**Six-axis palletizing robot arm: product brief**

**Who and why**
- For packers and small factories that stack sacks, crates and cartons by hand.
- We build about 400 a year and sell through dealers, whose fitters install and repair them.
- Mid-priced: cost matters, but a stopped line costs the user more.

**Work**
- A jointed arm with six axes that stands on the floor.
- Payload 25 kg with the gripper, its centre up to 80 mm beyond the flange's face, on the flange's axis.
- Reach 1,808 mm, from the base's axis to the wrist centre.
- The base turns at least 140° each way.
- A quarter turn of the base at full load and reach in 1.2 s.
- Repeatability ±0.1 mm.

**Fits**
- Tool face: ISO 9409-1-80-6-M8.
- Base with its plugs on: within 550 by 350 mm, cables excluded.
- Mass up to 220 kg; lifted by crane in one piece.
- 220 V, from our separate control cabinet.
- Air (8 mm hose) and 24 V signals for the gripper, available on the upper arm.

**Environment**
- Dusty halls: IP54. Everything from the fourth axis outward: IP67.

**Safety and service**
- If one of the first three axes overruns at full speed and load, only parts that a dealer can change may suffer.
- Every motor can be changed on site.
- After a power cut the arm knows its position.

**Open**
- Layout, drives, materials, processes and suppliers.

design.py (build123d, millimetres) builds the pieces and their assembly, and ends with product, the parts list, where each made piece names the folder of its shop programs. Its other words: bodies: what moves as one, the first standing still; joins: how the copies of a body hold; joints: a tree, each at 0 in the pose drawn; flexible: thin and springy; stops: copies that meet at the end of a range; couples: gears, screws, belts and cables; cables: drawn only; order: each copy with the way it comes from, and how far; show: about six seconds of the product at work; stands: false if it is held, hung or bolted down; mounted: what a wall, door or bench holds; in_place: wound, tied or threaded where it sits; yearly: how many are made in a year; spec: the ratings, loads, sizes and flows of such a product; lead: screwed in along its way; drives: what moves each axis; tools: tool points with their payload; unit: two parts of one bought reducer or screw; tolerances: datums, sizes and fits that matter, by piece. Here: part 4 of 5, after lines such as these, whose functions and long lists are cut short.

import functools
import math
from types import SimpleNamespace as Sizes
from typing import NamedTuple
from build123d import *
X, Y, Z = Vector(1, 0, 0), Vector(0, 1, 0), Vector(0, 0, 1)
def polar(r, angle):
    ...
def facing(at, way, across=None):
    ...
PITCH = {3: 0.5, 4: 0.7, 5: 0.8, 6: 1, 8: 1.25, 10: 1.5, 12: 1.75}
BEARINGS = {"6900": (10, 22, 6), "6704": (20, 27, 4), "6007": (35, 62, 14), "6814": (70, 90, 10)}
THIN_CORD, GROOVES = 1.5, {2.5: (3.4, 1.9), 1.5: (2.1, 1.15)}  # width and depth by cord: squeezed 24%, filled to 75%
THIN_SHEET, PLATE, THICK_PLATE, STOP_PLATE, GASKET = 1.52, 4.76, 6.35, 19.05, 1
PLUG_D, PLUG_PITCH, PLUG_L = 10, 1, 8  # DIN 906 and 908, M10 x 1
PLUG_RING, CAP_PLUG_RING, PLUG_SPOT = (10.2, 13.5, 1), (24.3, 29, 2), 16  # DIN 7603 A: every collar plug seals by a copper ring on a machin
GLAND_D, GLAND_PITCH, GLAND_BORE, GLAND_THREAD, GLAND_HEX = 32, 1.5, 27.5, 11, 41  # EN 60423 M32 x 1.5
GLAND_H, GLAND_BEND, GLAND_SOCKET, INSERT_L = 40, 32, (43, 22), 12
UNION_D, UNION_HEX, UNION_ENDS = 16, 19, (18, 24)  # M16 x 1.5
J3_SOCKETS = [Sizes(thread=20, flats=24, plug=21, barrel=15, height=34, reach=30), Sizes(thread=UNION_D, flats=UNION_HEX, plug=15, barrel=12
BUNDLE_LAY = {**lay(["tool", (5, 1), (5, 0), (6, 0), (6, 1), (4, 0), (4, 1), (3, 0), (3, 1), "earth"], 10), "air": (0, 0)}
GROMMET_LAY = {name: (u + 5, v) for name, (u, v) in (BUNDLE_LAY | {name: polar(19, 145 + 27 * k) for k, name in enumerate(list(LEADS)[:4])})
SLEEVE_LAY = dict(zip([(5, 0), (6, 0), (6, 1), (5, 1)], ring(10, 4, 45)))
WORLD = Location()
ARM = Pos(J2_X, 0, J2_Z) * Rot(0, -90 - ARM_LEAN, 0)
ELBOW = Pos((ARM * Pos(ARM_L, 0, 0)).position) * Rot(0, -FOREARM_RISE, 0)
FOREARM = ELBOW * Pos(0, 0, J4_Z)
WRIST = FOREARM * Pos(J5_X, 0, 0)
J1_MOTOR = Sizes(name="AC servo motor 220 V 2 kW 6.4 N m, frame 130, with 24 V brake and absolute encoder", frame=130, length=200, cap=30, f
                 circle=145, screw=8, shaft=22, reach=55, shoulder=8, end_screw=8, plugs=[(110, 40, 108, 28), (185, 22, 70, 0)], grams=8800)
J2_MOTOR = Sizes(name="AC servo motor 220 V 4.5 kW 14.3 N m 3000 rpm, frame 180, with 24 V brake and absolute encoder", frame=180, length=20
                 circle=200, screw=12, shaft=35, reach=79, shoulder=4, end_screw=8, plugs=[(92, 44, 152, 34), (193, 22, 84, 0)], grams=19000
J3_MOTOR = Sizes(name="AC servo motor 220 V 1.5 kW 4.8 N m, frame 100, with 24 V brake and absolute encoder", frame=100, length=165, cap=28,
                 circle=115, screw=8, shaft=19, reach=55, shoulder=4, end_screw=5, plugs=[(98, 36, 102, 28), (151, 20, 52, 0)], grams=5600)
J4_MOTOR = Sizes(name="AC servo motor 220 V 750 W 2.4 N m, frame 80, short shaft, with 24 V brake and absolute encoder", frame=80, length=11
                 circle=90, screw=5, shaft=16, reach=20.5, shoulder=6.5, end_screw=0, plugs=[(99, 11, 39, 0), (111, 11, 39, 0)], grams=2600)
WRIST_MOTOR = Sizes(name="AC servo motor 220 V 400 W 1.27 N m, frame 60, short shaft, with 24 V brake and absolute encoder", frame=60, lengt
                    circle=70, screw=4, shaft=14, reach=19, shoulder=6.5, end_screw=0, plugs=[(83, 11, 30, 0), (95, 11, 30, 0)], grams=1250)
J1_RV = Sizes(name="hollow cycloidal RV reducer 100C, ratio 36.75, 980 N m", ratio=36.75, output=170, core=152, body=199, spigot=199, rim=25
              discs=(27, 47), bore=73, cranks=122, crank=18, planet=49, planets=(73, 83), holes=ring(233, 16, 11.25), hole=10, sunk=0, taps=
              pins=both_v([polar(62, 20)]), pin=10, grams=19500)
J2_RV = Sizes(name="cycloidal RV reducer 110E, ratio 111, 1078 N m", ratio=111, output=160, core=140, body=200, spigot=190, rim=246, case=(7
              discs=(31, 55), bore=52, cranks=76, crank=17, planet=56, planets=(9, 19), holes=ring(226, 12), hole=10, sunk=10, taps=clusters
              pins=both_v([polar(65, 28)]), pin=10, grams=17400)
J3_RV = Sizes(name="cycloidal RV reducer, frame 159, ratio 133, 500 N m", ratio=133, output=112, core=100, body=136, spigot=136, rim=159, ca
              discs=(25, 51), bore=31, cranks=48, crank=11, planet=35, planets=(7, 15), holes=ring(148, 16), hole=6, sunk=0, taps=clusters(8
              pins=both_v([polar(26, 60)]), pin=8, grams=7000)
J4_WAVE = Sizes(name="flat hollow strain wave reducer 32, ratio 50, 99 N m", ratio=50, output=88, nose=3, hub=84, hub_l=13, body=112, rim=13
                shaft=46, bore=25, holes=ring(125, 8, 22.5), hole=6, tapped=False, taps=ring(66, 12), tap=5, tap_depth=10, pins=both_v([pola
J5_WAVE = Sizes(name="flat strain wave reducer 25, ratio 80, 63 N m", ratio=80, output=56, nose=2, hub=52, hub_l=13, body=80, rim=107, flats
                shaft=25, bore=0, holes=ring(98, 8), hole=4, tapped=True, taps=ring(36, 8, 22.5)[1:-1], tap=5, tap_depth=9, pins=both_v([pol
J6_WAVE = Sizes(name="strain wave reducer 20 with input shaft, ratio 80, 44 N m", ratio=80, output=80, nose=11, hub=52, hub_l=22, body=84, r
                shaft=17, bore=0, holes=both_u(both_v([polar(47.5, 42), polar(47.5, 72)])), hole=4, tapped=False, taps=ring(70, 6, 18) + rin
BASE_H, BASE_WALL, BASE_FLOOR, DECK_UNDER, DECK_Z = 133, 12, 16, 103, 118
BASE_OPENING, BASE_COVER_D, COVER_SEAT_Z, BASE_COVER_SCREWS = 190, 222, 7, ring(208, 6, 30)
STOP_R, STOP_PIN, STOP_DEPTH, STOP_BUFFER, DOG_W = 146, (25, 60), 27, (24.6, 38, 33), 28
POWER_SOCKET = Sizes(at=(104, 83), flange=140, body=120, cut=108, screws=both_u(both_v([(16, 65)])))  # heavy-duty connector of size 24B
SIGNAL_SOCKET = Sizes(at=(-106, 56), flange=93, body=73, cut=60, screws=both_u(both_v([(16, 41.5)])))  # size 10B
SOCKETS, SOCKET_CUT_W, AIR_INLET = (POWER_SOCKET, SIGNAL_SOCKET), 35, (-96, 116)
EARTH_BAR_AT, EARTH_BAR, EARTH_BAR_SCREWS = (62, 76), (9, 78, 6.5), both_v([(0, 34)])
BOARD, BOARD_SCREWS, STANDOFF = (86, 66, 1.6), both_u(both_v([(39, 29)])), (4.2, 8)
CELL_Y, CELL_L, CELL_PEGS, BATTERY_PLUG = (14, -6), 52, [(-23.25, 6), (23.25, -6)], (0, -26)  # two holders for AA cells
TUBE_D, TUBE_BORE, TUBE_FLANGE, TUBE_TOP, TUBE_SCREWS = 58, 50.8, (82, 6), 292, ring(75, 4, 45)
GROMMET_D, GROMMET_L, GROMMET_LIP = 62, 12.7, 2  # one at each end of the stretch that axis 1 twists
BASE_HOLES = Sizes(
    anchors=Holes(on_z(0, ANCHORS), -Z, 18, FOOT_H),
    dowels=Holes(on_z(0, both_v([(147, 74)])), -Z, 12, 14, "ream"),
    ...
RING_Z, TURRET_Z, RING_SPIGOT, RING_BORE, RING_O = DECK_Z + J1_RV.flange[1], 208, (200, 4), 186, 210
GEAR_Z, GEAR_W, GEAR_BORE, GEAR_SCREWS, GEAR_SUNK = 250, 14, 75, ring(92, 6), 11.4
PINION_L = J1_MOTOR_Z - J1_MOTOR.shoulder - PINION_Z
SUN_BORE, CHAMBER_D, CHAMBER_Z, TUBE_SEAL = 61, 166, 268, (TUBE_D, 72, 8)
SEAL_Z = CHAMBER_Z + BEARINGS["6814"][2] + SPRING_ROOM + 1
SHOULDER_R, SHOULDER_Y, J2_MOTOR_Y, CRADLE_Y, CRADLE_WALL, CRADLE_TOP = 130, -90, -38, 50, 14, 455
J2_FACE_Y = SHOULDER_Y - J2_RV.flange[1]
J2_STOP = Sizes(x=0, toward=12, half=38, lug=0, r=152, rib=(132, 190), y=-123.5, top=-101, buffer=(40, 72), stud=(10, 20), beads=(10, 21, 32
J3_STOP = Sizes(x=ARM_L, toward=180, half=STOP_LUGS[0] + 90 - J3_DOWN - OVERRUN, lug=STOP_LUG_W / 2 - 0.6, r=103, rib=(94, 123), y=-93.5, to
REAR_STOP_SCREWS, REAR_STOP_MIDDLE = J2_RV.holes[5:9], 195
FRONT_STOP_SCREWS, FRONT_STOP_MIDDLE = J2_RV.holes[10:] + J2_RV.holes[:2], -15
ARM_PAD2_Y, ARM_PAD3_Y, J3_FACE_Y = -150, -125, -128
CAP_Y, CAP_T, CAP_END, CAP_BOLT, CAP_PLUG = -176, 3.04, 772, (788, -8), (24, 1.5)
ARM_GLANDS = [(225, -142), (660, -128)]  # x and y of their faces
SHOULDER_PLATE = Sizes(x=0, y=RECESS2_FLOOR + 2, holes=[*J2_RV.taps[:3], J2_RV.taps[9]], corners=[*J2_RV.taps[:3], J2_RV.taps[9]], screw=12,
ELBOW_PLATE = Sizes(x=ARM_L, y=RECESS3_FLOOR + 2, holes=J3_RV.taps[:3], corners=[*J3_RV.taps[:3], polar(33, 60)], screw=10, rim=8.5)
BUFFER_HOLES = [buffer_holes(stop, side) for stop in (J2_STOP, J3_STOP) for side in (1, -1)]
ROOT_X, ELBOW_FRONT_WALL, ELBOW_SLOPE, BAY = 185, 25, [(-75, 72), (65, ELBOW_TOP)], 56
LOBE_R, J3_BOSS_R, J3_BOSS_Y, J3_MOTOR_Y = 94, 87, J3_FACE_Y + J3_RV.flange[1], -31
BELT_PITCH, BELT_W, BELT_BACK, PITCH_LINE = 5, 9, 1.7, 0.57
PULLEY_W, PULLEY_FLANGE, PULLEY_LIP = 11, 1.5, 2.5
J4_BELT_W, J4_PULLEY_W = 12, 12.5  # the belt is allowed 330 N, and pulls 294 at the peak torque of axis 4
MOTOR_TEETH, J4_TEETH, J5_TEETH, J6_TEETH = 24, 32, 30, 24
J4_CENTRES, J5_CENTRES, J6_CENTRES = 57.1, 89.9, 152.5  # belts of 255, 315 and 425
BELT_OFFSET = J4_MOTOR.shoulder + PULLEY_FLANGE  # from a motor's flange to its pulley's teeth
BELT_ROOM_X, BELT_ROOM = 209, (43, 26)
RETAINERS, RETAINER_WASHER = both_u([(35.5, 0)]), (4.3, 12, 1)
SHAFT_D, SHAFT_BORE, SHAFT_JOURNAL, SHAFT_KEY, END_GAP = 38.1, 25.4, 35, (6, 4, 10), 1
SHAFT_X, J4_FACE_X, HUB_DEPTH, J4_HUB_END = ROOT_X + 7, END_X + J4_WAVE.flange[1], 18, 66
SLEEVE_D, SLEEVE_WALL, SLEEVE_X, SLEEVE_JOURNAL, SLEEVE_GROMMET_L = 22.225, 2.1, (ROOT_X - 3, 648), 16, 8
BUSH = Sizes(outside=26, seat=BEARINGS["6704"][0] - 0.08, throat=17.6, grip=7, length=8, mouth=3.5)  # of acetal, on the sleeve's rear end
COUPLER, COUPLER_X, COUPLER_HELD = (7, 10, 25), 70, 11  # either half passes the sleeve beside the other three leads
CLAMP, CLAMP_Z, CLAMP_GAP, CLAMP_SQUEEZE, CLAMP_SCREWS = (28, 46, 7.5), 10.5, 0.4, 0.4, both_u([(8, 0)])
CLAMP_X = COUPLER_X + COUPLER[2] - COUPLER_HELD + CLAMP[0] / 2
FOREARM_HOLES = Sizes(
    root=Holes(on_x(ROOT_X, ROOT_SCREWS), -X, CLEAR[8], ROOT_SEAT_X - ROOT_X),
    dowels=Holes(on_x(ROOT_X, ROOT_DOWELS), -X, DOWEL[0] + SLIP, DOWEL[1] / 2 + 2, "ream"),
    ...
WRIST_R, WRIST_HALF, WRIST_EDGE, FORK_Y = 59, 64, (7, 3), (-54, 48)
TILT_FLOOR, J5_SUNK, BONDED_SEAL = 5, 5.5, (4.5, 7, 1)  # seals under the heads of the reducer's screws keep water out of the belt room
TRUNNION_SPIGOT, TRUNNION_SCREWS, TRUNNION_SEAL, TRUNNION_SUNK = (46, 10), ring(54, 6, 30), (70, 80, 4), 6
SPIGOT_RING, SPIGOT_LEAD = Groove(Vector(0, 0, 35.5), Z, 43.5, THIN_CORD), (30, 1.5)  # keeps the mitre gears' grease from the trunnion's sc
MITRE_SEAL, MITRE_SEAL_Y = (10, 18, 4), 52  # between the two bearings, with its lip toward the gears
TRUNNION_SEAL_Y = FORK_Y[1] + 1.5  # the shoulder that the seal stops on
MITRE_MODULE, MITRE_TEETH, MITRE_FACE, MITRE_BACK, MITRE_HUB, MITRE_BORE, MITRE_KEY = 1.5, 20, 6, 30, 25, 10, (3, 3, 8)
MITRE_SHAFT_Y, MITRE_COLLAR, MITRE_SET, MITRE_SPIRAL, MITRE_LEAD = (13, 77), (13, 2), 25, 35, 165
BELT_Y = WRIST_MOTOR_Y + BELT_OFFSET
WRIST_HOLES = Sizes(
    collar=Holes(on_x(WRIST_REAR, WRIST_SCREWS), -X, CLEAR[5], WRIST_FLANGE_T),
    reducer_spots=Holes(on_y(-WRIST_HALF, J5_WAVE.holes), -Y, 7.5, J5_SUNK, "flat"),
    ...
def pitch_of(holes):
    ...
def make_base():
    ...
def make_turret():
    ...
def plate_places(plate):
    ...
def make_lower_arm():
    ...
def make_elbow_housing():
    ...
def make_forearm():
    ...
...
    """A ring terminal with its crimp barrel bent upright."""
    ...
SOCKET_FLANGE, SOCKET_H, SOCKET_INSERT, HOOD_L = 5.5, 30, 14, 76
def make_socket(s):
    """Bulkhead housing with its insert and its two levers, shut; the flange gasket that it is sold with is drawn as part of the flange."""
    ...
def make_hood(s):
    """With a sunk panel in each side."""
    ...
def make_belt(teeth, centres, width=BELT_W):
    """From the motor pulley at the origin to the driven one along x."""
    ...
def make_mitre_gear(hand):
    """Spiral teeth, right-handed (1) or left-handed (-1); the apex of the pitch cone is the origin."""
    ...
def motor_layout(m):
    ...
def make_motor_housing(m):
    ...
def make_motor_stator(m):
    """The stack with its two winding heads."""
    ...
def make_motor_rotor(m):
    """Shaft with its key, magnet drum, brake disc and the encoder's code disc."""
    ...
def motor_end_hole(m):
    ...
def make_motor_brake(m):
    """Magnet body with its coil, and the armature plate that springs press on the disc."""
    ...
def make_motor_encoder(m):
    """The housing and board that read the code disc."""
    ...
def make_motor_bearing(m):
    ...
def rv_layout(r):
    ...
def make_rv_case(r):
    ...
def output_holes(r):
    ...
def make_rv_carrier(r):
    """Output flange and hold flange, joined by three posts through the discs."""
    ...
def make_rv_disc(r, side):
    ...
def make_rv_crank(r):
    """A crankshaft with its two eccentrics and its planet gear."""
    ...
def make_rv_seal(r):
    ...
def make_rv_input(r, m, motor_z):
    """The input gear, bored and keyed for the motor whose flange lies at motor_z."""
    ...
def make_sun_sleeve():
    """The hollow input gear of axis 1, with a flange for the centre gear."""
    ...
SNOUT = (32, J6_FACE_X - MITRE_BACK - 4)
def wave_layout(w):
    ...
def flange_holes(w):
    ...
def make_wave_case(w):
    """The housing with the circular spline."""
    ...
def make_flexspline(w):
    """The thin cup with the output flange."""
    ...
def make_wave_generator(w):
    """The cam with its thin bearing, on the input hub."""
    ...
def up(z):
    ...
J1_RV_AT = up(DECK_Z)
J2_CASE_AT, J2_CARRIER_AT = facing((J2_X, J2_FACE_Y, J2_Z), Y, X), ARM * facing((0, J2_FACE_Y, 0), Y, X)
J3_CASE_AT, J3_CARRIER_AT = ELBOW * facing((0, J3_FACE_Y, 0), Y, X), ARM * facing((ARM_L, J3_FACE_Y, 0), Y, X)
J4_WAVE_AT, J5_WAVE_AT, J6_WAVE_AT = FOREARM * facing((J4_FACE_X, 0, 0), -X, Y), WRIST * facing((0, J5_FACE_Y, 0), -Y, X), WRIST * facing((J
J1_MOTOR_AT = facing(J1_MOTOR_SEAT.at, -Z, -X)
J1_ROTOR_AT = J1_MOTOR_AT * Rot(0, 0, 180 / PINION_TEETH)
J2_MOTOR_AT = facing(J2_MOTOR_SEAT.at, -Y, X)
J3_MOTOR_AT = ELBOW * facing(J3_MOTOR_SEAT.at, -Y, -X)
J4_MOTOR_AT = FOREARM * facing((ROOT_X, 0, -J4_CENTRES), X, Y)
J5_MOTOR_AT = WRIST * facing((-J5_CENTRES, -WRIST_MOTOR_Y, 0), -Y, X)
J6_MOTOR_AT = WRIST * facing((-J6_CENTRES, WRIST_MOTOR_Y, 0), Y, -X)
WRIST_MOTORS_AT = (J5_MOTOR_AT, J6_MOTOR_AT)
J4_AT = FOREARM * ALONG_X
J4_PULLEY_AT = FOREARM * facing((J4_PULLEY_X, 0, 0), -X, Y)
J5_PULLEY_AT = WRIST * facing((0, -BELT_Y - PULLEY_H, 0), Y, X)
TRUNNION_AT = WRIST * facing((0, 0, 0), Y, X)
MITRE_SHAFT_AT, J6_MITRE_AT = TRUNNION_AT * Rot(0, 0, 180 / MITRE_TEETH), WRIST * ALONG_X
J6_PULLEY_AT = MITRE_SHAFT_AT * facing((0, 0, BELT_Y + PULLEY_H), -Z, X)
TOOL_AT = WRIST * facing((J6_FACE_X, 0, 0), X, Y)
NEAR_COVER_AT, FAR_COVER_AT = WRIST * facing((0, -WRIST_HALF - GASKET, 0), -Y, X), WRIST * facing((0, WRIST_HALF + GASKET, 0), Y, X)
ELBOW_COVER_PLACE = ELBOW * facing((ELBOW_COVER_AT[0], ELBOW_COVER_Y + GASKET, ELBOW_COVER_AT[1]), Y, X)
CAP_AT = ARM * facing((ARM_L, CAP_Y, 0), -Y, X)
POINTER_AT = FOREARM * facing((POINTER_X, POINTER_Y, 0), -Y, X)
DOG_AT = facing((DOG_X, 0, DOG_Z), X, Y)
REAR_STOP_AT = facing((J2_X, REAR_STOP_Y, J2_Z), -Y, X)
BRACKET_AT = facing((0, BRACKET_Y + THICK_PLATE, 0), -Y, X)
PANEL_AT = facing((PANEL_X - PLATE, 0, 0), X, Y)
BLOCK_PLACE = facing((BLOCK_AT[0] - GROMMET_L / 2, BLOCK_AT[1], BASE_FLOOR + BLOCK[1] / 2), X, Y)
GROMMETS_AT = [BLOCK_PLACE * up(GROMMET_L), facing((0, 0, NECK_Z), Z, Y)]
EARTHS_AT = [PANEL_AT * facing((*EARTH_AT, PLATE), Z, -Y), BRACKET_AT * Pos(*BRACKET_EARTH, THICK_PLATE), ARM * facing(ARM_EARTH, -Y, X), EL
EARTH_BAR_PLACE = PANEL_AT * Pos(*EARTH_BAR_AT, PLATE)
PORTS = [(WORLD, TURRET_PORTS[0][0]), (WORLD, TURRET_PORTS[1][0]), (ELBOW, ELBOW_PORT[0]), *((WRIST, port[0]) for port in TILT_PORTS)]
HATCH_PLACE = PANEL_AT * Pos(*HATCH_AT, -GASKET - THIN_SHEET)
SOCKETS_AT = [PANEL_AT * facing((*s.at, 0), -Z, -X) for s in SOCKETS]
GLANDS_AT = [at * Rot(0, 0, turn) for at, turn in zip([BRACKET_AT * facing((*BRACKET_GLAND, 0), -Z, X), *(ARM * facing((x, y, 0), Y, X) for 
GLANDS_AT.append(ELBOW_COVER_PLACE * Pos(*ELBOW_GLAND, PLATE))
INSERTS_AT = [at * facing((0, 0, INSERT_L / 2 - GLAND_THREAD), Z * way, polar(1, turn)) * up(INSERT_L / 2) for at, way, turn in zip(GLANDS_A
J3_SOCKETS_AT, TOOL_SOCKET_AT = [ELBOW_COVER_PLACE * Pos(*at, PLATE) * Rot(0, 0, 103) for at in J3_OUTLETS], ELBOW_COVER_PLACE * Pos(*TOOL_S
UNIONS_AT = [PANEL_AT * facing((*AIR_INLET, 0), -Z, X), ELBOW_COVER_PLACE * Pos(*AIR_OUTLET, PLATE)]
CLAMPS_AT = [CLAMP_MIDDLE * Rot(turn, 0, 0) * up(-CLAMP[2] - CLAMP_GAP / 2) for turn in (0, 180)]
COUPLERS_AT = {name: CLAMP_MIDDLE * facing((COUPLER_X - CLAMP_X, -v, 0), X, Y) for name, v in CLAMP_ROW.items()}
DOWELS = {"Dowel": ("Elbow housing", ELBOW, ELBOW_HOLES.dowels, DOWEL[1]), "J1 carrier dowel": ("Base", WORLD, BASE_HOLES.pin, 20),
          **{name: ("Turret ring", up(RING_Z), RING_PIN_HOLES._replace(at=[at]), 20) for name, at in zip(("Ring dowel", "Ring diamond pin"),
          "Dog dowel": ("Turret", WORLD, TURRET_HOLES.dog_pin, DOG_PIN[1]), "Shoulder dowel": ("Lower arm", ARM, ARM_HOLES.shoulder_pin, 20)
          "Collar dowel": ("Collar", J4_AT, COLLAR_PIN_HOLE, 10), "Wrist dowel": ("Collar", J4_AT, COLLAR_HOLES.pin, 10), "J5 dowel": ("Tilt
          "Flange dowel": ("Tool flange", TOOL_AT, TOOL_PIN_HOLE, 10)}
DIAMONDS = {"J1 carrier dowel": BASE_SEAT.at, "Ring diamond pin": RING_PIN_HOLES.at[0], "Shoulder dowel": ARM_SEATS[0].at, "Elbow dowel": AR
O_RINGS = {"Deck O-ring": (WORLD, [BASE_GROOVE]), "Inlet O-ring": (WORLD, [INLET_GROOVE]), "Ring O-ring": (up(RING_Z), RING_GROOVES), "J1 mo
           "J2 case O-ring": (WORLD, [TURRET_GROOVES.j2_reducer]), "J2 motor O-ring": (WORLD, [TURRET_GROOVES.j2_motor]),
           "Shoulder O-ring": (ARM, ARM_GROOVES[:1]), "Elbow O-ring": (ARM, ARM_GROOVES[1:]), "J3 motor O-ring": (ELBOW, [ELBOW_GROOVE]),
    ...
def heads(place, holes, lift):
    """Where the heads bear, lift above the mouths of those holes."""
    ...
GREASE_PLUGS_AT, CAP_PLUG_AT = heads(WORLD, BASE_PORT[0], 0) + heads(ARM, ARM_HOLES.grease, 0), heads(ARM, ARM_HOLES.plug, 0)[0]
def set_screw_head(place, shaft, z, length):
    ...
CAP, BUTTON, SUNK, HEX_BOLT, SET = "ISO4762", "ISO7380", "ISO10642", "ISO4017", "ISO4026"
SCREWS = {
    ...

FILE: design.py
    "J4 set screw": (SET, SET_SCREW, 5, [set_screw_head(J4_PULLEY_AT, SHAFT_JOURNAL, PULLEY_MIDDLE, 5)]),
    "Mitre set screw": (SET, SET_SCREW, 6, [set_screw_head(at, MITRE_BORE, MITRE_SET, 6) for at in (MITRE_SHAFT_AT, J6_MITRE_AT)]),
}


def screws(name):
    *size, places = SCREWS[name]
    return [at * make_screw(*size) for at in places]

def o_rings(name):
    place, grooves = O_RINGS[name]
    return [place * facing(g.at - g.way * GROOVES[g.cord][1] / 2, g.way) * make_o_ring(g.bore, g.cord) for g in grooves]


def dowels(name):
    _, place, holes, length = DOWELS[name]
    if name in DIAMONDS:
        outward = lambda at: (at - DIAMONDS[name]).project_to_plane(Plane(Vector(), z_dir=holes.way))
        return [place * facing(at - holes.way * holes.depth, holes.way, outward(at)) * make_diamond_pin(holes.d, length, holes.depth) for at in holes.at]
    return [at * make_pin(holes.d, length) for at in heads(place, holes, -holes.depth)]


def motor_bearings(m, *places):
    return [at * up(z) * make_motor_bearing(m) for at in places for z in motor_layout(m).bearings]


def main_bearings(r, place):
    return [place * up(z) * make_bearing(*rv_layout(r).bearing) for z in rv_layout(r).bearings]


def cranks(r, place):
    crank = make_rv_crank(r)
    return [place * Pos(at) * crank for at in rv_layout(r).cranks]


def key_place(place, shaft, key, z):
    return place * Pos(shaft / 2 - 0.6 * key[1], 0, z)


def belt_place(motor_at, toward, play=(PULLEY_W - BELT_W) / 2):
    return motor_at * up(BELT_OFFSET + play) * Rot(0, 0, toward)


if __name__ == "__main__":
    wrist_motor = Sizes(**{name: make(WRIST_MOTOR) for name, make in dict(housing=make_motor_housing, stator=make_motor_stator, rotor=make_motor_rotor, brake=make_motor_brake, encoder=make_motor_encoder).items()})
    motor_plate, motor_pulley, stop_bush, lead_clamp = make_wrist_motor_plate(), make_wrist_motor_pulley(), make_stop_bush(), make_lead_clamp()
    grommet, insert = make_grommet(GROMMET_D, GROMMET_L, GROMMET_LAY, GROMMET_LIP), make_grommet(GLAND_BORE, INSERT_L, BUNDLE_LAY)
    shoulder_plate, elbow_plate, shoulder_buffer, elbow_buffer = make_shoulder_plate(), make_elbow_plate(), make_damper(J2_STOP), make_damper(J3_STOP)
    assembly = Compound(children=[
        WORLD * make_base(),  # Base-1
        up(COVER_SEAT_Z - GASKET) * make_base_gasket(),  # Base gasket-1
        up(COVER_SEAT_Z - GASKET - THIN_SHEET) * make_base_cover(),  # Base cover-1
        up(DECK_UNDER) * make_cable_tube(),  # Cable tube-1
        up(TUBE_TOP) * make_tube_liner(),  # Tube liner-1
        *[Pos(at) * up(-STOP_DEPTH) * make_pin(STOP_PIN[0] + 0.02, STOP_PIN[1]) for at in BASE_HOLES.stops.at],  # Stop pin
        *[Pos(at) * make_ring(*STOP_BUFFER) for at in BASE_HOLES.stops.at],  # Stop buffer
        BLOCK_PLACE * make_harness_block(),  # Harness block-1
        *[at * grommet for at in GROMMETS_AT],  # Grommet
        *[heads(place, port, -1.5)[0] * make_screw(SET, PLUG_D, PLUG_L) for place, port in PORTS],  # Port plug
        *[at * make_ring(*PLUG_RING) for at in GREASE_PLUGS_AT],  # Plug ring
        *[at * up(PLUG_RING[2]) * make_screw_plug(PLUG_D, 14, 3, PLUG_L) for at in GREASE_PLUGS_AT],  # Grease plug
        PANEL_AT * up(PLATE) * make_connector_gasket(),  # Connector gasket-1
        PANEL_AT * make_connector_plate(),  # Connector plate-1
        *[at * make_ring(*LOCK_WASHER) for at in EARTHS_AT],  # Earth lock washer
        *[at * up(LOCK_WASHER[2]) * make_earth_lug() for at in EARTHS_AT],  # Earth lug
        EARTH_BAR_PLACE * make_earth_bar(),  # Earth bar-1
        SOCKETS_AT[0] * make_socket(POWER_SOCKET),  # Power socket-1
        SOCKETS_AT[1] * make_socket(SIGNAL_SOCKET),  # Signal socket-1
        SOCKETS_AT[0] * up(SOCKET_H) * make_hood(POWER_SOCKET),  # Power hood-1
        SOCKETS_AT[1] * up(SOCKET_H) * make_hood(SIGNAL_SOCKET),  # Connector hood-1
        *[at * make_air_union() for at in UNIONS_AT],  # Air union
        HATCH_PLACE * make_battery_hatch(),  # Battery hatch-1
        HATCH_PLACE * up(THIN_SHEET) * make_hatch_gasket(),  # Hatch gasket-1
        *[HATCH_PLACE * Pos(at) * make_ring(3, *STANDOFF) for at in BOARD_SCREWS],  # Standoff
        HATCH_PLACE * up(STANDOFF[1]) * make_battery_board(),  # Battery board-1
        J1_RV_AT * make_rv_case(J1_RV),  # J1 reducer case-1
        *main_bearings(J1_RV, J1_RV_AT),  # J1 main bearing
        J1_RV_AT * up(J1_RV.case[0]) * make_rv_seal(J1_RV),  # J1 output seal-1
        J1_RV_AT * make_rv_carrier(J1_RV),  # J1 carrier-1
        J1_RV_AT * up(J1_RV.discs[0]) * make_rv_disc(J1_RV, 1),  # J1 first cycloid disc-1
        J1_RV_AT * up(J1_RV.discs[1] - rv_layout(J1_RV).disc_t) * make_rv_disc(J1_RV, -1),  # J1 second cycloid disc-1
        *cranks(J1_RV, J1_RV_AT),  # J1 crankshaft
        J1_RV_AT * make_sun_sleeve(),  # J1 input gear-1
        J1_RV_AT * up(J1_RV.length - BEARINGS["6814"][2]) * make_bearing(BEARINGS["6814"][0] + 0.06, *BEARINGS["6814"][1:]),  # J1 input bearing-1
        up(GEAR_Z) * make_centre_gear(),  # Centre gear-1
        *[at * make_bearing(*BEARINGS["6814"], "inner") for at in (up(CHAMBER_Z), TRUNNION_AT * up(WRIST_HALF - BEARINGS["6814"][2]))],  # Thin bearing inner ring
        *[at * make_bearing(*BEARINGS["6814"], "outer") for at in (up(CHAMBER_Z), TRUNNION_AT * up(WRIST_HALF - BEARINGS["6814"][2]))],  # Thin bearing outer ring
        up(RING_Z) * make_turret_ring(),  # Turret ring-1
        up(CHAMBER_Z + BEARINGS["6814"][2]) * make_wave_spring(),  # Wave spring-1
        WORLD * make_turret(),  # Turret-1
        facing((0, 0, SEAL_Z + TUBE_SEAL[2]), -Z) * make_lip_seal(*TUBE_SEAL),  # Tube seal-1
        DOG_AT * make_stop_dog(),  # Stop dog-1
        REAR_STOP_AT * make_rear_stop(),  # Rear stop-1
        REAR_STOP_AT * make_front_stop(),  # Front stop-1
        *[REAR_STOP_AT * Pos(at) * stop_bush for at in REAR_STOP_SCREWS + FRONT_STOP_SCREWS],  # Stop bush
        BRACKET_AT * make_harness_bracket(),  # Harness bracket-1
        *[at * make_gland() for at in GLANDS_AT[:3]],  # Cable gland
        GLANDS_AT[3] * make_straight_gland(),  # Straight gland-1
        *[at * insert for at in INSERTS_AT],  # Gland insert
        *[at * facing((0, 0, -wall), -Z, X) * make_gland_nut() for at, wall in ((GLANDS_AT[0], THICK_PLATE), (GLANDS_AT[3], PLATE))],  # Gland nut
        J1_MOTOR_AT * make_motor_housing(J1_MOTOR),  # J1 motor housing-1
        J1_MOTOR_AT * make_motor_stator(J1_MOTOR),  # J1 motor stator-1
        J1_ROTOR_AT * make_motor_rotor(J1_MOTOR),  # J1 motor rotor-1
        J1_MOTOR_AT * make_motor_brake(J1_MOTOR),  # J1 motor brake-1
        J1_MOTOR_AT * make_motor_encoder(J1_MOTOR),  # J1 motor encoder-1
        *motor_bearings(J1_MOTOR, J1_MOTOR_AT),  # J1 motor bearing
        J1_ROTOR_AT * up(J1_MOTOR.shoulder) * make_pinion(),  # Pinion-1
        J1_ROTOR_AT * up(J1_MOTOR.shoulder + PINION_L) * make_end_washer(),  # End washer-1
        J2_CASE_AT * make_rv_case(J2_RV),  # J2 reducer case-1
        *main_bearings(J2_RV, J2_CASE_AT),  # J2 main bearing
        J2_CASE_AT * up(J2_RV.case[0]) * make_rv_seal(J2_RV),  # J2 output seal-1
        J2_CARRIER_AT * make_rv_carrier(J2_RV),  # J2 carrier-1
        J2_CARRIER_AT * up(J2_RV.discs[0]) * make_rv_disc(J2_RV, 1),  # J2 first cycloid disc-1
        J2_CARRIER_AT * up(J2_RV.discs[1] - rv_layout(J2_RV).disc_t) * make_rv_disc(J2_RV, -1),  # J2 second cycloid disc-1
        *cranks(J2_RV, J2_CARRIER_AT),  # J2 crankshaft
        J2_CASE_AT * make_rv_input(J2_RV, J2_MOTOR, J2_MOTOR_Y - J2_FACE_Y),  # J2 input gear-1
        J2_MOTOR_AT * make_motor_housing(J2_MOTOR),  # J2 motor housing-1
        J2_MOTOR_AT * make_motor_stator(J2_MOTOR),  # J2 motor stator-1
        J2_MOTOR_AT * make_motor_rotor(J2_MOTOR),  # J2 motor rotor-1
        J2_MOTOR_AT * make_motor_brake(J2_MOTOR),  # J2 motor brake-1
        J2_MOTOR_AT * make_motor_encoder(J2_MOTOR),  # J2 motor encoder-1
        *motor_bearings(J2_MOTOR, J2_MOTOR_AT),  # J2 motor bearing
        ARM * make_lower_arm(),  # Lower arm-1
        *[ARM * at * shoulder_plate for at in plate_places(SHOULDER_PLATE)],  # Shoulder plate
        *[ARM * at * elbow_plate for at in plate_places(ELBOW_PLATE)],  # Elbow plate
        *[heads(ARM, holes, 0)[0] * shoulder_buffer for holes in BUFFER_HOLES[:2]],  # Shoulder buffer
        *[heads(ARM, holes, 0)[0] * elbow_buffer for holes in BUFFER_HOLES[2:]],  # Elbow buffer
        CAP_AT * make_elbow_cap(),  # Elbow cap-1
        CAP_PLUG_AT * make_ring(*CAP_PLUG_RING),  # Cap plug ring-1
        CAP_PLUG_AT * up(CAP_PLUG_RING[2]) * make_screw_plug(CAP_PLUG[0], 29, 4, 14),  # Cap plug-1
        J3_CASE_AT * make_rv_case(J3_RV),  # J3 reducer case-1
        *main_bearings(J3_RV, J3_CASE_AT),  # J3 main bearing
        J3_CASE_AT * up(J3_RV.case[0]) * make_rv_seal(J3_RV),  # J3 output seal-1
        J3_CARRIER_AT * make_rv_carrier(J3_RV),  # J3 carrier-1
        J3_CARRIER_AT * up(J3_RV.discs[0]) * make_rv_disc(J3_RV, 1),  # J3 first cycloid disc-1
        J3_CARRIER_AT * up(J3_RV.discs[1] - rv_layout(J3_RV).disc_t) * make_rv_disc(J3_RV, -1),  # J3 second cycloid disc-1
        *cranks(J3_RV, J3_CARRIER_AT),  # J3 crankshaft
        J3_CASE_AT * Rot(0, 0, 180) * make_rv_input(J3_RV, J3_MOTOR, J3_MOTOR_Y - J3_FACE_Y),  # J3 input gear-1
        J3_MOTOR_AT * make_motor_housing(J3_MOTOR),  # J3 motor housing-1
        J3_MOTOR_AT * make_motor_stator(J3_MOTOR),  # J3 motor stator-1
        J3_MOTOR_AT * make_motor_rotor(J3_MOTOR),  # J3 motor rotor-1
        J3_MOTOR_AT * make_motor_brake(J3_MOTOR),  # J3 motor brake-1
        J3_MOTOR_AT * make_motor_encoder(J3_MOTOR),  # J3 motor encoder-1
        *motor_bearings(J3_MOTOR, J3_MOTOR_AT),  # J3 motor bearing
        ELBOW * make_elbow_housing(),  # Elbow housing-1
        ELBOW_COVER_PLACE * up(-GASKET) * make_elbow_gasket(),  # Elbow gasket-1
        ELBOW_COVER_PLACE * make_elbow_cover(),  # Elbow cover-1
        J3_SOCKETS_AT[0] * make_j3_socket(J3_SOCKETS[0]),  # J3 power connector-1
        J3_SOCKETS_AT[1] * make_j3_socket(J3_SOCKETS[1]),  # J3 encoder connector-1
        TOOL_SOCKET_AT * make_tool_socket(),  # Tool socket-1
        *[at * make_coupler() for at in COUPLERS_AT.values()],  # Lead coupler
        FOREARM * make_forearm(),  # Forearm-1
        FOREARM * make_clamp_bracket(),  # Clamp bracket-1
        *[at * lead_clamp for at in CLAMPS_AT],  # Lead clamp
        POINTER_AT * make_zero_block(),  # Zero block-1
        J4_AT * up(ROOT_X) * make_j4_motor_plate(),  # J4 motor plate-1
        J4_MOTOR_AT * make_motor_housing(J4_MOTOR),  # J4 motor housing-1
        J4_MOTOR_AT * make_motor_stator(J4_MOTOR),  # J4 motor stator-1
        J4_MOTOR_AT * make_motor_rotor(J4_MOTOR),  # J4 motor rotor-1
        J4_MOTOR_AT * make_motor_brake(J4_MOTOR),  # J4 motor brake-1
        J4_MOTOR_AT * make_motor_encoder(J4_MOTOR),  # J4 motor encoder-1
        *motor_bearings(J4_MOTOR, J4_MOTOR_AT),  # J4 motor bearing
        J4_MOTOR_AT * up(J4_MOTOR.shoulder) * make_j4_motor_pulley(),  # J4 motor pulley-1
        belt_place(J4_MOTOR_AT, 90, J4_PULLEY_W - J4_BELT_W) * make_belt(J4_TEETH, J4_CENTRES, J4_BELT_W),  # J4 belt-1
        J4_PULLEY_AT * make_j4_pulley(),  # J4 pulley-1
        J4_AT * up(SHAFT_X) * make_drive_shaft(),  # Drive shaft-1
        *[key_place(J4_AT, SHAFT_JOURNAL, SHAFT_KEY, SHAFT_X + z) * make_key(*SHAFT_KEY) for z in SHAFT_KEYS],  # Shaft key
        J4_AT * up(SHAFT_X) * make_bearing(*BEARINGS["6704"], "inner"),  # Sleeve bearing inner ring-1
        J4_AT * up(SHAFT_X) * make_bearing(*BEARINGS["6704"], "outer"),  # Sleeve bearing outer ring-1
        J4_AT * up(BELT_ROOM_X) * make_bearing(*BEARINGS["6007"], "inner"),  # Shaft bearing inner ring-1
        J4_AT * up(BELT_ROOM_X) * make_bearing(*BEARINGS["6007"], "outer"),  # Shaft bearing outer ring-1
        *[at * make_ring(*RETAINER_WASHER) for at in heads(FOREARM, FOREARM_HOLES.retainers, 0)],  # Retainer washer
        J4_WAVE_AT * make_wave_case(J4_WAVE),  # J4 circular spline-1
        J4_WAVE_AT * make_flexspline(J4_WAVE),  # J4 flexspline-1
        J4_WAVE_AT * make_wave_generator(J4_WAVE),  # J4 wave generator-1
        J4_WAVE_AT * up(wave_layout(J4_WAVE).roller_z) * make_bearing(*wave_layout(J4_WAVE).roller),  # J4 crossed roller bearing-1
        J4_WAVE_AT * up(wave_layout(J4_WAVE).bearing_z) * make_bearing(*wave_layout(J4_WAVE).bearing),  # J4 input bearing-1
        J4_AT * make_collar(),  # Collar-1
        J4_AT * up(SLEEVE_X[0]) * make_cable_sleeve(),  # Cable sleeve-1
        J4_AT * up(SLEEVE_X[0]) * make_sleeve_bush(),  # Sleeve bush-1
        J4_AT * up(SLEEVE_X[1]) * make_grommet(SLEEVE_BORE, SLEEVE_GROMMET_L, SLEEVE_LAY, GROMMET_LIP),  # Sleeve grommet-1
        WRIST * make_wrist_housing(),  # Wrist housing-1
        NEAR_COVER_AT * up(-GASKET) * make_near_gasket(),  # Near gasket-1
        NEAR_COVER_AT * make_near_cover(),  # Near cover-1
        FAR_COVER_AT * up(-GASKET) * make_far_gasket(),  # Far gasket-1
        FAR_COVER_AT * make_far_cover(),  # Far cover-1
        *[at * motor_plate for at in WRIST_MOTORS_AT],  # Wrist motor plate
        *[at * wrist_motor.housing for at in WRIST_MOTORS_AT],  # Wrist motor housing
        *[at * wrist_motor.stator for at in WRIST_MOTORS_AT],  # Wrist motor stator
        *[at * wrist_motor.rotor for at in WRIST_MOTORS_AT],  # Wrist motor rotor
        *[at * wrist_motor.brake for at in WRIST_MOTORS_AT],  # Wrist motor brake
        *[at * wrist_motor.encoder for at in WRIST_MOTORS_AT],  # Wrist motor encoder
        *motor_bearings(WRIST_MOTOR, *WRIST_MOTORS_AT),  # Wrist motor bearing
        *[at * up(WRIST_MOTOR.shoulder) * motor_pulley for at in WRIST_MOTORS_AT],  # Wrist motor pulley
        belt_place(J5_MOTOR_AT, 0) * make_belt(J5_TEETH, J5_CENTRES),  # J5 belt-1
        belt_place(J6_MOTOR_AT, 180) * make_belt(J6_TEETH, J6_CENTRES),  # J6 belt-1
        J5_PULLEY_AT * make_j5_pulley(),  # J5 pulley-1
        J5_WAVE_AT * make_wave_case(J5_WAVE),  # J5 circular spline-1
        J5_WAVE_AT * make_flexspline(J5_WAVE),  # J5 flexspline-1
        J5_WAVE_AT * make_wave_generator(J5_WAVE),  # J5 wave generator-1
        J5_WAVE_AT * up(wave_layout(J5_WAVE).roller_z) * make_bearing(*wave_layout(J5_WAVE).roller),  # J5 crossed roller bearing-1
        J5_WAVE_AT * up(wave_layout(J5_WAVE).bearing_z) * make_bearing(*wave_layout(J5_WAVE).bearing),  # J5 input bearing-1
        WRIST * make_tilting_body(),  # Tilting body-1
        *[at * make_ring(*BONDED_SEAL) for at in heads(WRIST, WRIST_HOLES.reducer, 0)],  # Bonded seal
        TRUNNION_AT * make_trunnion(),  # Trunnion-1
        TRUNNION_AT * facing((0, 0, TRUNNION_SEAL_Y + TRUNNION_SEAL[2]), -Z) * make_lip_seal(*TRUNNION_SEAL),  # Trunnion seal-1
        TRUNNION_AT * Pos(SPIGOT_RING.at) * make_o_ring(SPIGOT_RING.bore, SPIGOT_RING.cord),  # Spigot O-ring-1
        TRUNNION_AT * facing((0, 0, MITRE_SEAL_Y + MITRE_SEAL[2]), -Z) * make_lip_seal(*MITRE_SEAL),  # Mitre seal-1
        MITRE_SHAFT_AT * make_mitre_shaft(),  # Mitre shaft-1
        *[key_place(MITRE_SHAFT_AT, MITRE_BORE, MITRE_KEY, z) * make_key(*MITRE_KEY) for z in MITRE_KEYS],  # Mitre key
        *[TRUNNION_AT * up(z) * make_bearing(*BEARINGS["6900"], "inner") for z in MITRE_BEARINGS],  # Mitre bearing inner ring
        *[TRUNNION_AT * up(z) * make_bearing(*BEARINGS["6900"], "outer") for z in MITRE_BEARINGS],  # Mitre bearing outer ring
        TRUNNION_AT * up(WRIST_HALF) * make_ring(MITRE_BORE + 0.1, 16, BELT_Y - WRIST_HALF),  # Shim-1
        J6_PULLEY_AT * make_j6_pulley(),  # J6 pulley-1
        MITRE_SHAFT_AT * make_mitre_gear(1),  # Mitre gear-1
        J6_MITRE_AT * make_mitre_gear(-1),  # Left mitre gear-1
        J6_WAVE_AT * make_wave_case(J6_WAVE),  # J6 circular spline-1
        J6_WAVE_AT * make_flexspline(J6_WAVE),  # J6 flexspline-1
        J6_WAVE_AT * make_wave_generator(J6_WAVE),  # J6 wave generator-1
        J6_WAVE_AT * up(wave_layout(J6_WAVE).roller_z) * make_bearing(*wave_layout(J6_WAVE).roller),  # J6 crossed roller bearing-1
        J6_WAVE_AT * up(wave_layout(J6_WAVE).bearing_z) * make_bearing(*wave_layout(J6_WAVE).bearing),  # J6 input bearing-1

        J6_WAVE_AT * up(SNOUT[1] - wave_layout(J6_WAVE).bearing[2]) * make_bearing(*wave_layout(J6_WAVE).bearing),  # J6 input bearing-2
        TOOL_AT * make_tool_flange(),  # Tool flange-1
        *dowels("Dowel"),  # Dowel
        *dowels("J1 carrier dowel"),  # J1 carrier dowel
        *dowels("Ring dowel"),  # Ring dowel
        *dowels("Ring diamond pin"),  # Ring diamond pin
        *dowels("Dog dowel"),  # Dog dowel
        *dowels("Shoulder dowel"),  # Shoulder dowel
        *dowels("Elbow dowel"),  # Elbow dowel
        *dowels("Collar dowel"),  # Collar dowel
        *dowels("Wrist dowel"),  # Wrist dowel
        *dowels("J5 dowel"),  # J5 dowel
        *dowels("Flange dowel"),  # Flange dowel
        *o_rings("Deck O-ring"),  # Deck O-ring
        *o_rings("Inlet O-ring"),  # Inlet O-ring
        *o_rings("Ring O-ring"),  # Ring O-ring
        *o_rings("J1 motor O-ring"),  # J1 motor O-ring
        *o_rings("J2 case O-ring"),  # J2 case O-ring
        *o_rings("J2 motor O-ring"),  # J2 motor O-ring
        *o_rings("Shoulder O-ring"),  # Shoulder O-ring
        *o_rings("Elbow O-ring"),  # Elbow O-ring
        *o_rings("Shoulder screw O-ring"),  # Shoulder screw O-ring
        *o_rings("Elbow screw O-ring"),  # Elbow screw O-ring
        *o_rings("J3 motor O-ring"),  # J3 motor O-ring
        *o_rings("Tube O-ring"),  # Tube O-ring
        *o_rings("J3 case O-ring"),  # J3 case O-ring
        *o_rings("Collar O-ring"),  # Collar O-ring
        *o_rings("Trunnion O-ring"),  # Trunnion O-ring
        *o_rings("J4 case O-ring"),  # J4 case O-ring
        *o_rings("J4 output O-ring"),  # J4 output O-ring
        *o_rings("J5 case O-ring"),  # J5 case O-ring
        *o_rings("J5 output O-ring"),  # J5 output O-ring
        *o_rings("J6 case O-ring"),  # J6 case O-ring
        *screws("J1 carrier screw"),  # J1 carrier screw
        *screws("Tube screw"),  # Tube screw
        *screws("Base cover screw"),  # Base cover screw
        *screws("Block screw"),  # Block screw
        *screws("Plate screw"),  # Plate screw
        *screws("Socket screw"),  # Socket screw
        *screws("Earth bar screw"),  # Earth bar screw
        *screws("Hatch screw"),  # Hatch screw
        *screws("Board screw"),  # Board screw
        *screws("Earth screw"),  # Earth screw
        *screws("Gear screw"),  # Gear screw
        *screws("Ring screw"),  # Ring screw
        *screws("Pinion screw"),  # Pinion screw
        *screws("J1 motor screw"),  # J1 motor screw
        *screws("Dog screw"),  # Dog screw
        *screws("Bracket screw"),  # Bracket screw
        *screws("Blanking screw"),  # Blanking screw
        *screws("J2 case screw"),  # J2 case screw
        *screws("Rear stop screw"),  # Rear stop screw
        *screws("Front stop screw"),  # Front stop screw
        *screws("J2 motor screw"),  # J2 motor screw
        *screws("J2 input screw"),  # J2 input screw
        *screws("Shoulder screw"),  # Shoulder screw
        *screws("Elbow screw"),  # Elbow screw
        *screws("Cap bolt"),  # Cap bolt
        *screws("J3 case screw"),  # J3 case screw
        *screws("J3 motor screw"),  # J3 motor screw
        *screws("J3 input screw"),  # J3 input screw
        *screws("Elbow cover screw"),  # Elbow cover screw
        *screws("Root screw"),  # Root screw
        *screws("Clamp bracket screw"),  # Clamp bracket screw
        *screws("Clamp screw"),  # Clamp screw
        *screws("J4 motor screw"),  # J4 motor screw
        *screws("J4 plate screw"),  # J4 plate screw
        *screws("Retainer screw"),  # Retainer screw
        *screws("J4 case screw"),  # J4 case screw
        *screws("Zero block screw"),  # Zero block screw
        *screws("Collar screw"),  # Collar screw
        *screws("Wrist screw"),  # Wrist screw
        *screws("J5 case screw"),  # J5 case screw
        *screws("J5 output screw"),  # J5 output screw
        *screws("J5 pulley screw"),  # J5 pulley screw
        *screws("J5 motor screw"),  # J5 motor screw
        *screws("J6 motor screw"),  # J6 motor screw
        *screws("J5 plate screw"),  # J5 plate screw
        *screws("J6 plate screw"),  # J6 plate screw
        *screws("Near cover screw"),  # Near cover screw
        *screws("Far cover screw"),  # Far cover screw
        *screws("Trunnion screw"),  # Trunnion screw
        *screws("J6 case screw"),  # J6 case screw
        *screws("Flange screw"),  # Flange screw
        *screws("Pulley set screw"),  # Pulley set screw
        *screws("J4 set screw"),  # J4 set screw
        *screws("Mitre set screw"),  # Mitre set screw
    ])


# ---- Names of pieces and copies
COUNTS = {name: len(row[-1]) for table in (SCREWS, O_RINGS) for name, row in table.items()} | {name: len(holes.at) for name, (_, _, holes, _) in DOWELS.items()}
COUNTS |= {f"{j} {part}": n for j in ("J1", "J2", "J3") for part, n in (("main bearing", 2), ("crankshaft", 3))}
COUNTS |= {f"{j} motor bearing": 2 for j in ("J1", "J2", "J3", "J4")}
COUNTS |= {name: 2 for name in ("Stop pin", "Stop buffer", "Shoulder buffer", "Elbow buffer", "Shaft key", "Retainer washer", "Lead clamp", "Mitre bearing inner ring", "Mitre bearing outer ring", "J6 input bearing")}
COUNTS |= {"Standoff": len(BOARD_SCREWS), "Stop bush": len(REAR_STOP_SCREWS + FRONT_STOP_SCREWS), "Shoulder plate": 3, "Elbow plate": 3, "Lead coupler": len(COUPLERS_AT), "Bonded seal": len(J5_WAVE.holes)}


def copies(*names):
    """Every copy of those pieces; a name with its number stands for itself."""
    return [c for n in names for c in ([n] if n[0] == "@" or n.rpartition("-")[2].isdigit() else [f"{n}-{k + 1}" for k in range(COUNTS.get(n, 1))])]


def motor_fixed(j):
    if j in ("J5", "J6"):
        n = int(j[1]) - 4
        return [*(f"Wrist motor {part}-{n}" for part in ("housing", "stator", "brake", "encoder")), f"Wrist motor bearing-{2 * n - 1}", f"Wrist motor bearing-{2 * n}"]
    return [f"{j} motor {part}" for part in ("housing", "stator", "brake", "encoder", "bearing")]


def rv_outer(j):
    return [f"{j} {part}" for part in ("reducer case", "main bearing", "output seal")]


def rv_inner(j):
    return [f"{j} {part}" for part in ("carrier", "first cycloid disc", "second cycloid disc", "crankshaft")]


def wave_fixed(j):
    return [f"{j} {part}" for part in ("circular spline", "crossed roller bearing", "input bearing")]


def earth_point(k):
    return [f"Earth {part}-{k}" for part in ("lock washer", "lug", "screw")]


GREY, BLACK, DARK, STEEL, JACKETS = "#d4d5d6 paint", "#2b2b2d paint", "blackened steel", "steel", ("black rubber", "#3a3d40 plastic")


def made(material, finish, *names):
    return {name: {"folder": name.lower().replace(" ", "_"), "material": material, "finish": finish} for name in names}


def threads(*sets):
    return [{"male": False, "d": h.d, "pitch": pitch_of(h), "from": list(at), "to": list(at - h.way * h.depth)} for h in sets for at in h.at]


def stud(d, pitch, length):
    return [{"male": True, "d": d, "pitch": pitch, "from": [0, 0, 0], "to": [0, 0, -length]}]


def bought(name, material, finish, grams, tapped=None):
    return {"bought": name, "material": material, "finish": finish, "grams": round(grams, 1), **({"threads": tapped} if tapped else {})}


def motor_pieces(prefix, m):
    shares = {"housing": ("aluminium A380", BLACK, 0.3), "stator": ("electrical steel M270-35A", "copper", 0.29), "rotor": ("steel C45", STEEL, 0.23),
              "brake": ("mild steel S235", "zinc steel", 0.13), "encoder": ("PBT-GF30", "green plastic", 0.02), "bearing": ("bearing steel 100Cr6", STEEL, 0.015)}
    return {f"{prefix} motor {part}": bought(m.name, material, finish, share * m.grams, threads(motor_end_hole(m)) if part == "rotor" and m.end_screw else None) for part, (material, finish, share) in shares.items()}


def rv_pieces(j, r, input_threads=None):
    steel = lambda share, finish=STEEL, tapped=None: bought(r.name, "alloy steel 42CrMo4", finish, share * r.grams, tapped)
    return {f"{j} reducer case": steel(0.3, DARK), f"{j} carrier": steel(0.37, DARK, threads(output_holes(r))), f"{j} main bearing": steel(0.045), f"{j} first cycloid disc": steel(0.084),
            f"{j} second cycloid disc": steel(0.084), f"{j} crankshaft": steel(0.013), f"{j} input gear": steel(0.03, STEEL, input_threads), f"{j} output seal": bought(r.name, "rubber FKM", "black rubber", 0.003 * r.grams)}


def wave_pieces(j, w, input_threads=None):
    steel = lambda share, finish=STEEL, tapped=None: bought(w.name, "alloy steel 42CrMo4", finish, share * w.grams, tapped)
    return {f"{j} circular spline": steel(0.55, DARK, threads(flange_holes(w)) if w.tapped else None), f"{j} flexspline": steel(0.25, DARK, threads(output_holes(w))),
            f"{j} wave generator": steel(0.13, STEEL, input_threads), f"{j} crossed roller bearing": steel(0.06), f"{j} input bearing": steel(0.01)}


def bearing_pieces(prefix, name, grams):
    return {f"{prefix} {side} ring": bought(name, "bearing steel 100Cr6", STEEL, share * grams) for side, share in (("inner", 0.35), ("outer", 0.65))}


def belt_piece(teeth, centres, width=BELT_W):
    length = round((2 * centres + BELT_PITCH * (teeth + MOTOR_TEETH) / 2) / BELT_PITCH) * BELT_PITCH
    return bought(f"timing belt GT3 {length}-5MGT-{width}", "rubber CR", "black rubber", length * width * 0.004)


def pulley_piece(teeth, width, grams, shaft=0):
    hub = f"bore {shaft} with keyway and thread for a set screw" if shaft else "hub with pilot and four screw holes"
    return bought(f"timing pulley {teeth}-5MGT-{width}, hard-anodised, one flange, {hub}", "aluminium 6061-T6", "aluminium", grams, threads(set_screw_hole(teeth, shaft)) if shaft else None)


def damper_piece(stop, grams):
    (d, length), (screw, reach), (force, stroke) = stop.buffer, stop.stud, stop.crush
    return bought(f"crash damper {d}x{length}, aluminium deformation tube, {force} kN over {stroke} mm, with stud M{screw}x{reach}", "aluminium 6061-T6", "aluminium", grams, stud(screw, PITCH[screw], reach))


# ---- Harness
def point(place, *at):
    return (place * Pos(*at)).position


def way_in(place, *way):
    return (point(place, *way) - place.position).normalized()


def stop(body, place, at, way):
    return [body, point(place, *at), way_in(place, *way)]


def gripped(body, place, length, lip=0):
    """Both ends of a grommet or an insert, each with the way that it is turned."""
    return [[*stop(body, place, (0, 0, z), Z), way_in(place, *X)] for z in (-length, lip)]


def backward(route):
    return [[body, at, -way] for body, at, way in route[::-1]]


def in_bend(body, place):
    """Outward through a gland's quarter bend."""
    return [stop(body, place, (GLAND_BEND - u, 0, GLAND_H - GLAND_BEND + v), (v, 0, u)) for u, v in (polar(GLAND_BEND, angle) for angle in (0, 45))]


def in_socket(body, place):
    return [stop(body, place, (0, 0, z), Z) for z in (3, GLAND_SOCKET[1])]


def strand(route, u, v, turns=0):
    """One lead of a bundle, u and v off its middle line. The bundle twists evenly from one grip to the next, and is laid up with so many whole turns between the first grommet and the grip after it."""
    sides, run, held = [route[0][3]], [0], 0
    for k, (_, at, way, *grip) in enumerate(route[1:], 1):
        last = route[k - 1][2]
        run.append(run[-1] + (at - route[k - 1][1]).length)
        sides.append(sides[-1] - (last + way) * (sides[-1].dot(way) / (1 + last.dot(way))))
        if grip:
            twist = math.degrees(math.atan2(sides[-1].cross(grip[0]).dot(way), sides[-1].dot(grip[0]))) + 360 * turns * (held == 1)
            sides[held:] = [side.rotate(Axis((0, 0, 0), route[n][2]), twist * (run[n] - run[held]) / (run[k] - run[held])) for n, side in enumerate(sides[held:], held)]
            held = k
    return [[body, at + side * u + way.cross(side) * v, way] for (body, at, way, *_), side in zip(route, sides)]


# Between its two grommets the harness lies in a slack coil on the base's floor, in a braided sleeve, and rises through the liner: axis 1 twists 870 mm or more of each lead, by under 180 degrees a metre
# Round axes 2 and 3 it runs in two bows of stiff conduit, each locked in a gland at both ends; they stand by themselves, clear the castings and motors over the whole range, and bend to no less than 85 mm.
# Grommets and inserts are slit. The leads of axes 1 and 2 are fed down the liner first, with their socket modules. The others are drawn up from the base, and end in couplers, motor plugs
# and socket inserts no wider than 16 mm, which pass every gland.
COIL_R, COIL_Z = 105, 38
J1_COIL = [((-68, -20, 54), (0.5, -1, -0.1)), ((-49, -78, 42), (0.5, -1, -0.1)), *(((*polar(COIL_R, a), COIL_Z), polar(1, a + 90)) for a in range(-80, 90, 42)),
           ((-43, 82, COIL_Z), (-0.7, -1)), ((-36, 30, COIL_Z), (1, -1, -0.1)), ((0, 0, 80), Z)]
THROUGH_J1 = [*gripped("base", GROMMETS_AT[0], GROMMET_L, GROMMET_LIP), *(stop("base", WORLD, *via) for via in J1_COIL), [*stop("base", WORLD, (0, 0, DECK_Z), Z), Y],
              *gripped("turret", GROMMETS_AT[1], GROMMET_L, GROMMET_LIP)]
J2_BOW = [stop("turret", WORLD, (-225, 160, 575), (-0.8, 0.1, 0.6)), stop("turret", WORLD, (-365, 90, 765), (0, -0.65, 0.75)), stop("lower arm", WORLD, (-215, -75, 840), (0.9, -0.35, -0.3))]
J3_BOW = [stop("lower arm", ELBOW, (-155, 10, -140), (-0.45, 0.85, 0.2)), stop("elbow", ELBOW, (-155, 180, -75), (0.4, 0.8, 0.45)), stop("elbow", ELBOW, (-5, 245, 50), (0.75, -0.35, 0.55))]
J2_CONDUIT = [*in_socket("turret", GLANDS_AT[0] * BENT_SOCKET), *J2_BOW, *backward(in_socket("lower arm", GLANDS_AT[1] * BENT_SOCKET))]
J3_CONDUIT = [*in_socket("lower arm", GLANDS_AT[2] * BENT_SOCKET), *J3_BOW, *backward(in_socket("elbow", GLANDS_AT[3] * STRAIGHT_SOCKET))]
ROUND_J2 = [*gripped("turret", INSERTS_AT[0], INSERT_L), *in_bend("turret", GLANDS_AT[0]), *J2_CONDUIT, *backward(in_bend("lower arm", GLANDS_AT[1])), *gripped("lower arm", INSERTS_AT[1], INSERT_L)]
UP_THE_ARM = [stop("lower arm", ARM, (ARM_GLANDS[0][0] + 42, -190, 0), X), stop("lower arm", ARM, (ARM_GLANDS[1][0] - 40, -174, 0), X)]
ROUND_J3 = [*gripped("lower arm", INSERTS_AT[2], INSERT_L), *in_bend("lower arm", GLANDS_AT[2]), *J3_CONDUIT, *gripped("elbow", INSERTS_AT[3], INSERT_L)]
# Each wrist motor is plugged in outside its window, and its lead is fed back through the sleeve, coupler first; the slack is drawn after it as the motor goes in, and the clamp is shut.
# Axis 4 twists these four leads over 530 mm from the clamp to the sleeve's grommet, by 340 degrees a metre at most: they are torsion cables rated for 360.
# In the wrist the cores lie loose in a braid, and so take the tight bends round the motor of axis 6; drawn as jacketed cables
THROUGH_J4 = [[*stop("elbow", FOREARM, (SLEEVE_X[0] - BUSH.length, 0, 0), X), way_in(FOREARM, *Z)], *gripped("wrist", J4_AT * up(SLEEVE_X[1]), SLEEVE_GROMMET_L, GROMMET_LIP)]
# Behind the cover the leads of axes 4 to 6 lie in a loop, so that the cover comes 150 mm out with all of them plugged in
SERVICE_LOOP = [stop("elbow", FOREARM, *via) for via in (((33, 42, -3), (-1, 0, -0.3)), ((-22, 8, -16), -Y), ((14, -20, -4), (1, -0.1, 0.4)))]
IN_WRIST = {5: [[((-186, 5, 17), (0.4, 0.2, 0.8)), ((-165, 20, 39), (0.9, 0.4, 0.2))], [((-186, 18, 11), (0, 0.7, 0.7)), ((-167, 38, 36), (1, 0.2, 0.2)), ((-133, 37, 33), (1, 0, -0.1))]],
            6: [[((-188, -15, 8), (0.3, -0.9, 0.4)), ((-175, -27, 21), (0.8, -0.1, 0.6))], [((-186, -18, 0), (0.2, -0.9, 0.2)), ((-177, -35, 17), (0.6, -0.2, 0.8))]]}


def plug_end(body, place, m, plug, side):
    """The last point of a cable: on that side of a motor's plug, or on its top if side is 0."""
    back, width, height, top = m.plugs[plug]
    if not side:
        return stop(body, place, (0, height, -back), -Y)
    return stop(body, place, (side * width / 2, m.frame / 2 + 12 if top else height - 4, -back), X * -side)


def contact(socket, u, v):
    return stop("base", PANEL_AT, (socket.at[0] + u, socket.at[1] + v, SOCKET_INSERT), Z)


def u_turn(start, end):
    """The bottom of a half circle under the elbow cover."""
    span = end[1] - start[1]
    return ["elbow", start[1] + span / 2 - Y * span.length / 2, span.normalized()]


def to_turret(name):
    return strand(THROUGH_J1, *GROMMET_LAY[name], turns=-1)


def to_elbow(name):
    return to_turret(name) + strand(ROUND_J2 + UP_THE_ARM + ROUND_J3, *BUNDLE_LAY[name])


def lead(axis, plug):
    """The power (plug 0) or encoder (plug 1) cable of one axis, from its socket in the base to its motor, or to its plug break in the elbow."""
    name, start = (axis, plug), contact(SOCKETS[plug], 13 * ((axis - 1) % 2 - 0.5), 14 * ((axis - 1) // 2 - 1))
    if axis < 3:
        route, x = [start, *to_turret(name)], 12 * plug
        if axis == 1:
            end = plug_end("turret", J1_MOTOR_AT, J1_MOTOR, plug, -1)
            return [*route, stop("turret", WORLD, (x - 22, -14, 380), Z), stop("turret", WORLD, (x - 22, end[1].Y - 40, end[1].Z), Y), stop("turret", WORLD, (x - 64, end[1].Y, end[1].Z), -X), end]
        end = plug_end("turret", J2_MOTOR_AT, J2_MOTOR, plug, -1)
        return [*route, stop("turret", WORLD, (x - 8, -2, 375), (0, 0.3, 1)), stop("turret", WORLD, (-12, end[1].Y + 6, end[1].Z - 48), Z), stop("turret", WORLD, (35, end[1].Y, end[1].Z), X), end]
    if axis == 3:
        route, mouth = [start, *to_elbow(name)], stop("elbow", J3_SOCKETS_AT[plug], (0, 0, -UNION_ENDS[0]), Z)
        return [*route, u_turn(route[-1], mouth), mouth]
    route = [start, *to_elbow(name), *strand([ROUND_J3[-1], *SERVICE_LOOP], *BUNDLE_LAY[name])[1:]]
    return [*route, plug_end("elbow", J4_MOTOR_AT, J4_MOTOR, plug, -1) if axis == 4 else stop("elbow", COUPLERS_AT[name], (0, 0, 0), Z)]


def elbow_lead(plug):
    """From its connector on the elbow cover, over the motor of axis 3 to its plug."""
    s, y = J3_SOCKETS[plug], J3_MOTOR_Y + J3_MOTOR.plugs[plug][0]
    return [stop("elbow", J3_SOCKETS_AT[plug], (s.reach, 0, s.height), X), stop("elbow", ELBOW, (90 - 14 * plug, 128 - 14 * plug, 28 + 4 * plug), (-1, 0, 0.2)), stop("elbow", ELBOW, (-25, 132 - 16 * plug, 62 - 4 * plug), -X),
            stop("elbow", ELBOW, (-90 + 10 * plug, y + 20 - 20 * plug, 0), (0, plug - 1, -2)), plug_end("elbow", J3_MOTOR_AT, J3_MOTOR, plug, 1)]


def wrist_lead(axis, plug):
    """From its coupler, through the clamp, to a wrist motor."""
    clamped = [stop("elbow", COUPLERS_AT[axis, plug], (0, 0, z), Z) for z in (COUPLER[2], CLAMP_X + CLAMP[0] / 2 - COUPLER_X)]
    return [*clamped, *strand(THROUGH_J4, *SLEEVE_LAY[axis, plug]), *(stop("wrist", WRIST, *via) for via in IN_WRIST[axis][plug]),
            plug_end("wrist", WRIST_MOTORS_AT[axis - 5], WRIST_MOTOR, plug, -1 if axis == 5 else 1)]


def user_line(name, start, place, depth):
    """The gripper's air line or cable, from the connector plate to the elbow cover."""
    route, mouth = [*start, *to_elbow(name)], stop("elbow", place, (0, 0, -UNION_ENDS[0]), Z)
    return [*route, u_turn(route[-1], mouth), mouth, *[stop("elbow", place, (0, 0, depth - UNION_ENDS[0]), Z)] * bool(depth)]


def lug_end(body, k, way):
    return stop(body, EARTHS_AT[k], (LUG_REACH, 0, LOCK_WASHER[2] + LUG_H - 1), way)


def bar_end(k, way):
    return stop("base", EARTH_BAR_PLACE, (0, 5.5 * (k - 4.5), EARTH_BAR[2] - 2), way)


def earth_wires():
    """From the power socket to the connector plate and the earth bar, and from the bar to turret, lower arm and elbow cover."""
    round_j2, round_j3 = strand(ROUND_J2, *BUNDLE_LAY["earth"]), strand(ROUND_J3, *BUNDLE_LAY["earth"])
    return [[contact(POWER_SOCKET, -5, 44), stop("base", WORLD, (-198, 80, 126), -Y), lug_end("base", 0, -Z)],
            [contact(POWER_SOCKET, -5, -44), stop("base", WORLD, (-198, 81, 45), (0, -1, 0.3)), bar_end(0, -Z)],
            [bar_end(2, Z), *to_turret("earth"), stop("turret", WORLD, (-6, 35, 326), (-0.2, 1, -0.1)), lug_end("turret", 1, -Z)],
            [lug_end("turret", 1, Z), ["turret", (round_j2[0][1] + lug_end("turret", 1, Z)[1]) / 2 - Y * 20, Z], *round_j2, stop("lower arm", ARM, (178, -190, -20), (-1, 0, -0.2)), lug_end("lower arm", 2, -Z)],
            [lug_end("lower arm", 2, Z), stop("lower arm", ARM, (150, -190, -34), X), stop("lower arm", ARM, (ARM_GLANDS[1][0] - 40, -174, -18), X), *round_j3,
             u_turn(round_j3[-1], lug_end("elbow", 3, -Z)), lug_end("elbow", 3, -Z)]]


def battery_wire(side):
    body, at, way = contact(SIGNAL_SOCKET, 2 * side, 24)
    return [stop("base", HATCH_PLACE, (BATTERY_PLUG[0] + 1.25 * side, BATTERY_PLUG[1], STANDOFF[1] + BOARD[2]), Z), stop("base", WORLD, (-188 - side, -60, 70 + side), (0, -1, 0.2)), [body, at, -way]]


def cable(d, finish, route):
    return {"d": d, "finish": finish, "through": [[body, [round(v, 2) for v in at], [round(v, 3) for v in way]] for body, at, way, *_ in route]}


def put(place, way, travel, *names):
    return {"put": copies(*names), "from": list(way_in(place, *way)), "travel": travel}


def first(*names):
    return {"put": copies(*names)}


def group(name, *steps):
    return {"group": name, "steps": list(steps)}


def hinge(name, on, moves, place, axis, limits=None):
    return {"name": name, "type": "hinge", "on": on, "moves": moves, "at": list(place.position), "axis": list(way_in(place, *axis)), **({"range": limits} if limits else {})}
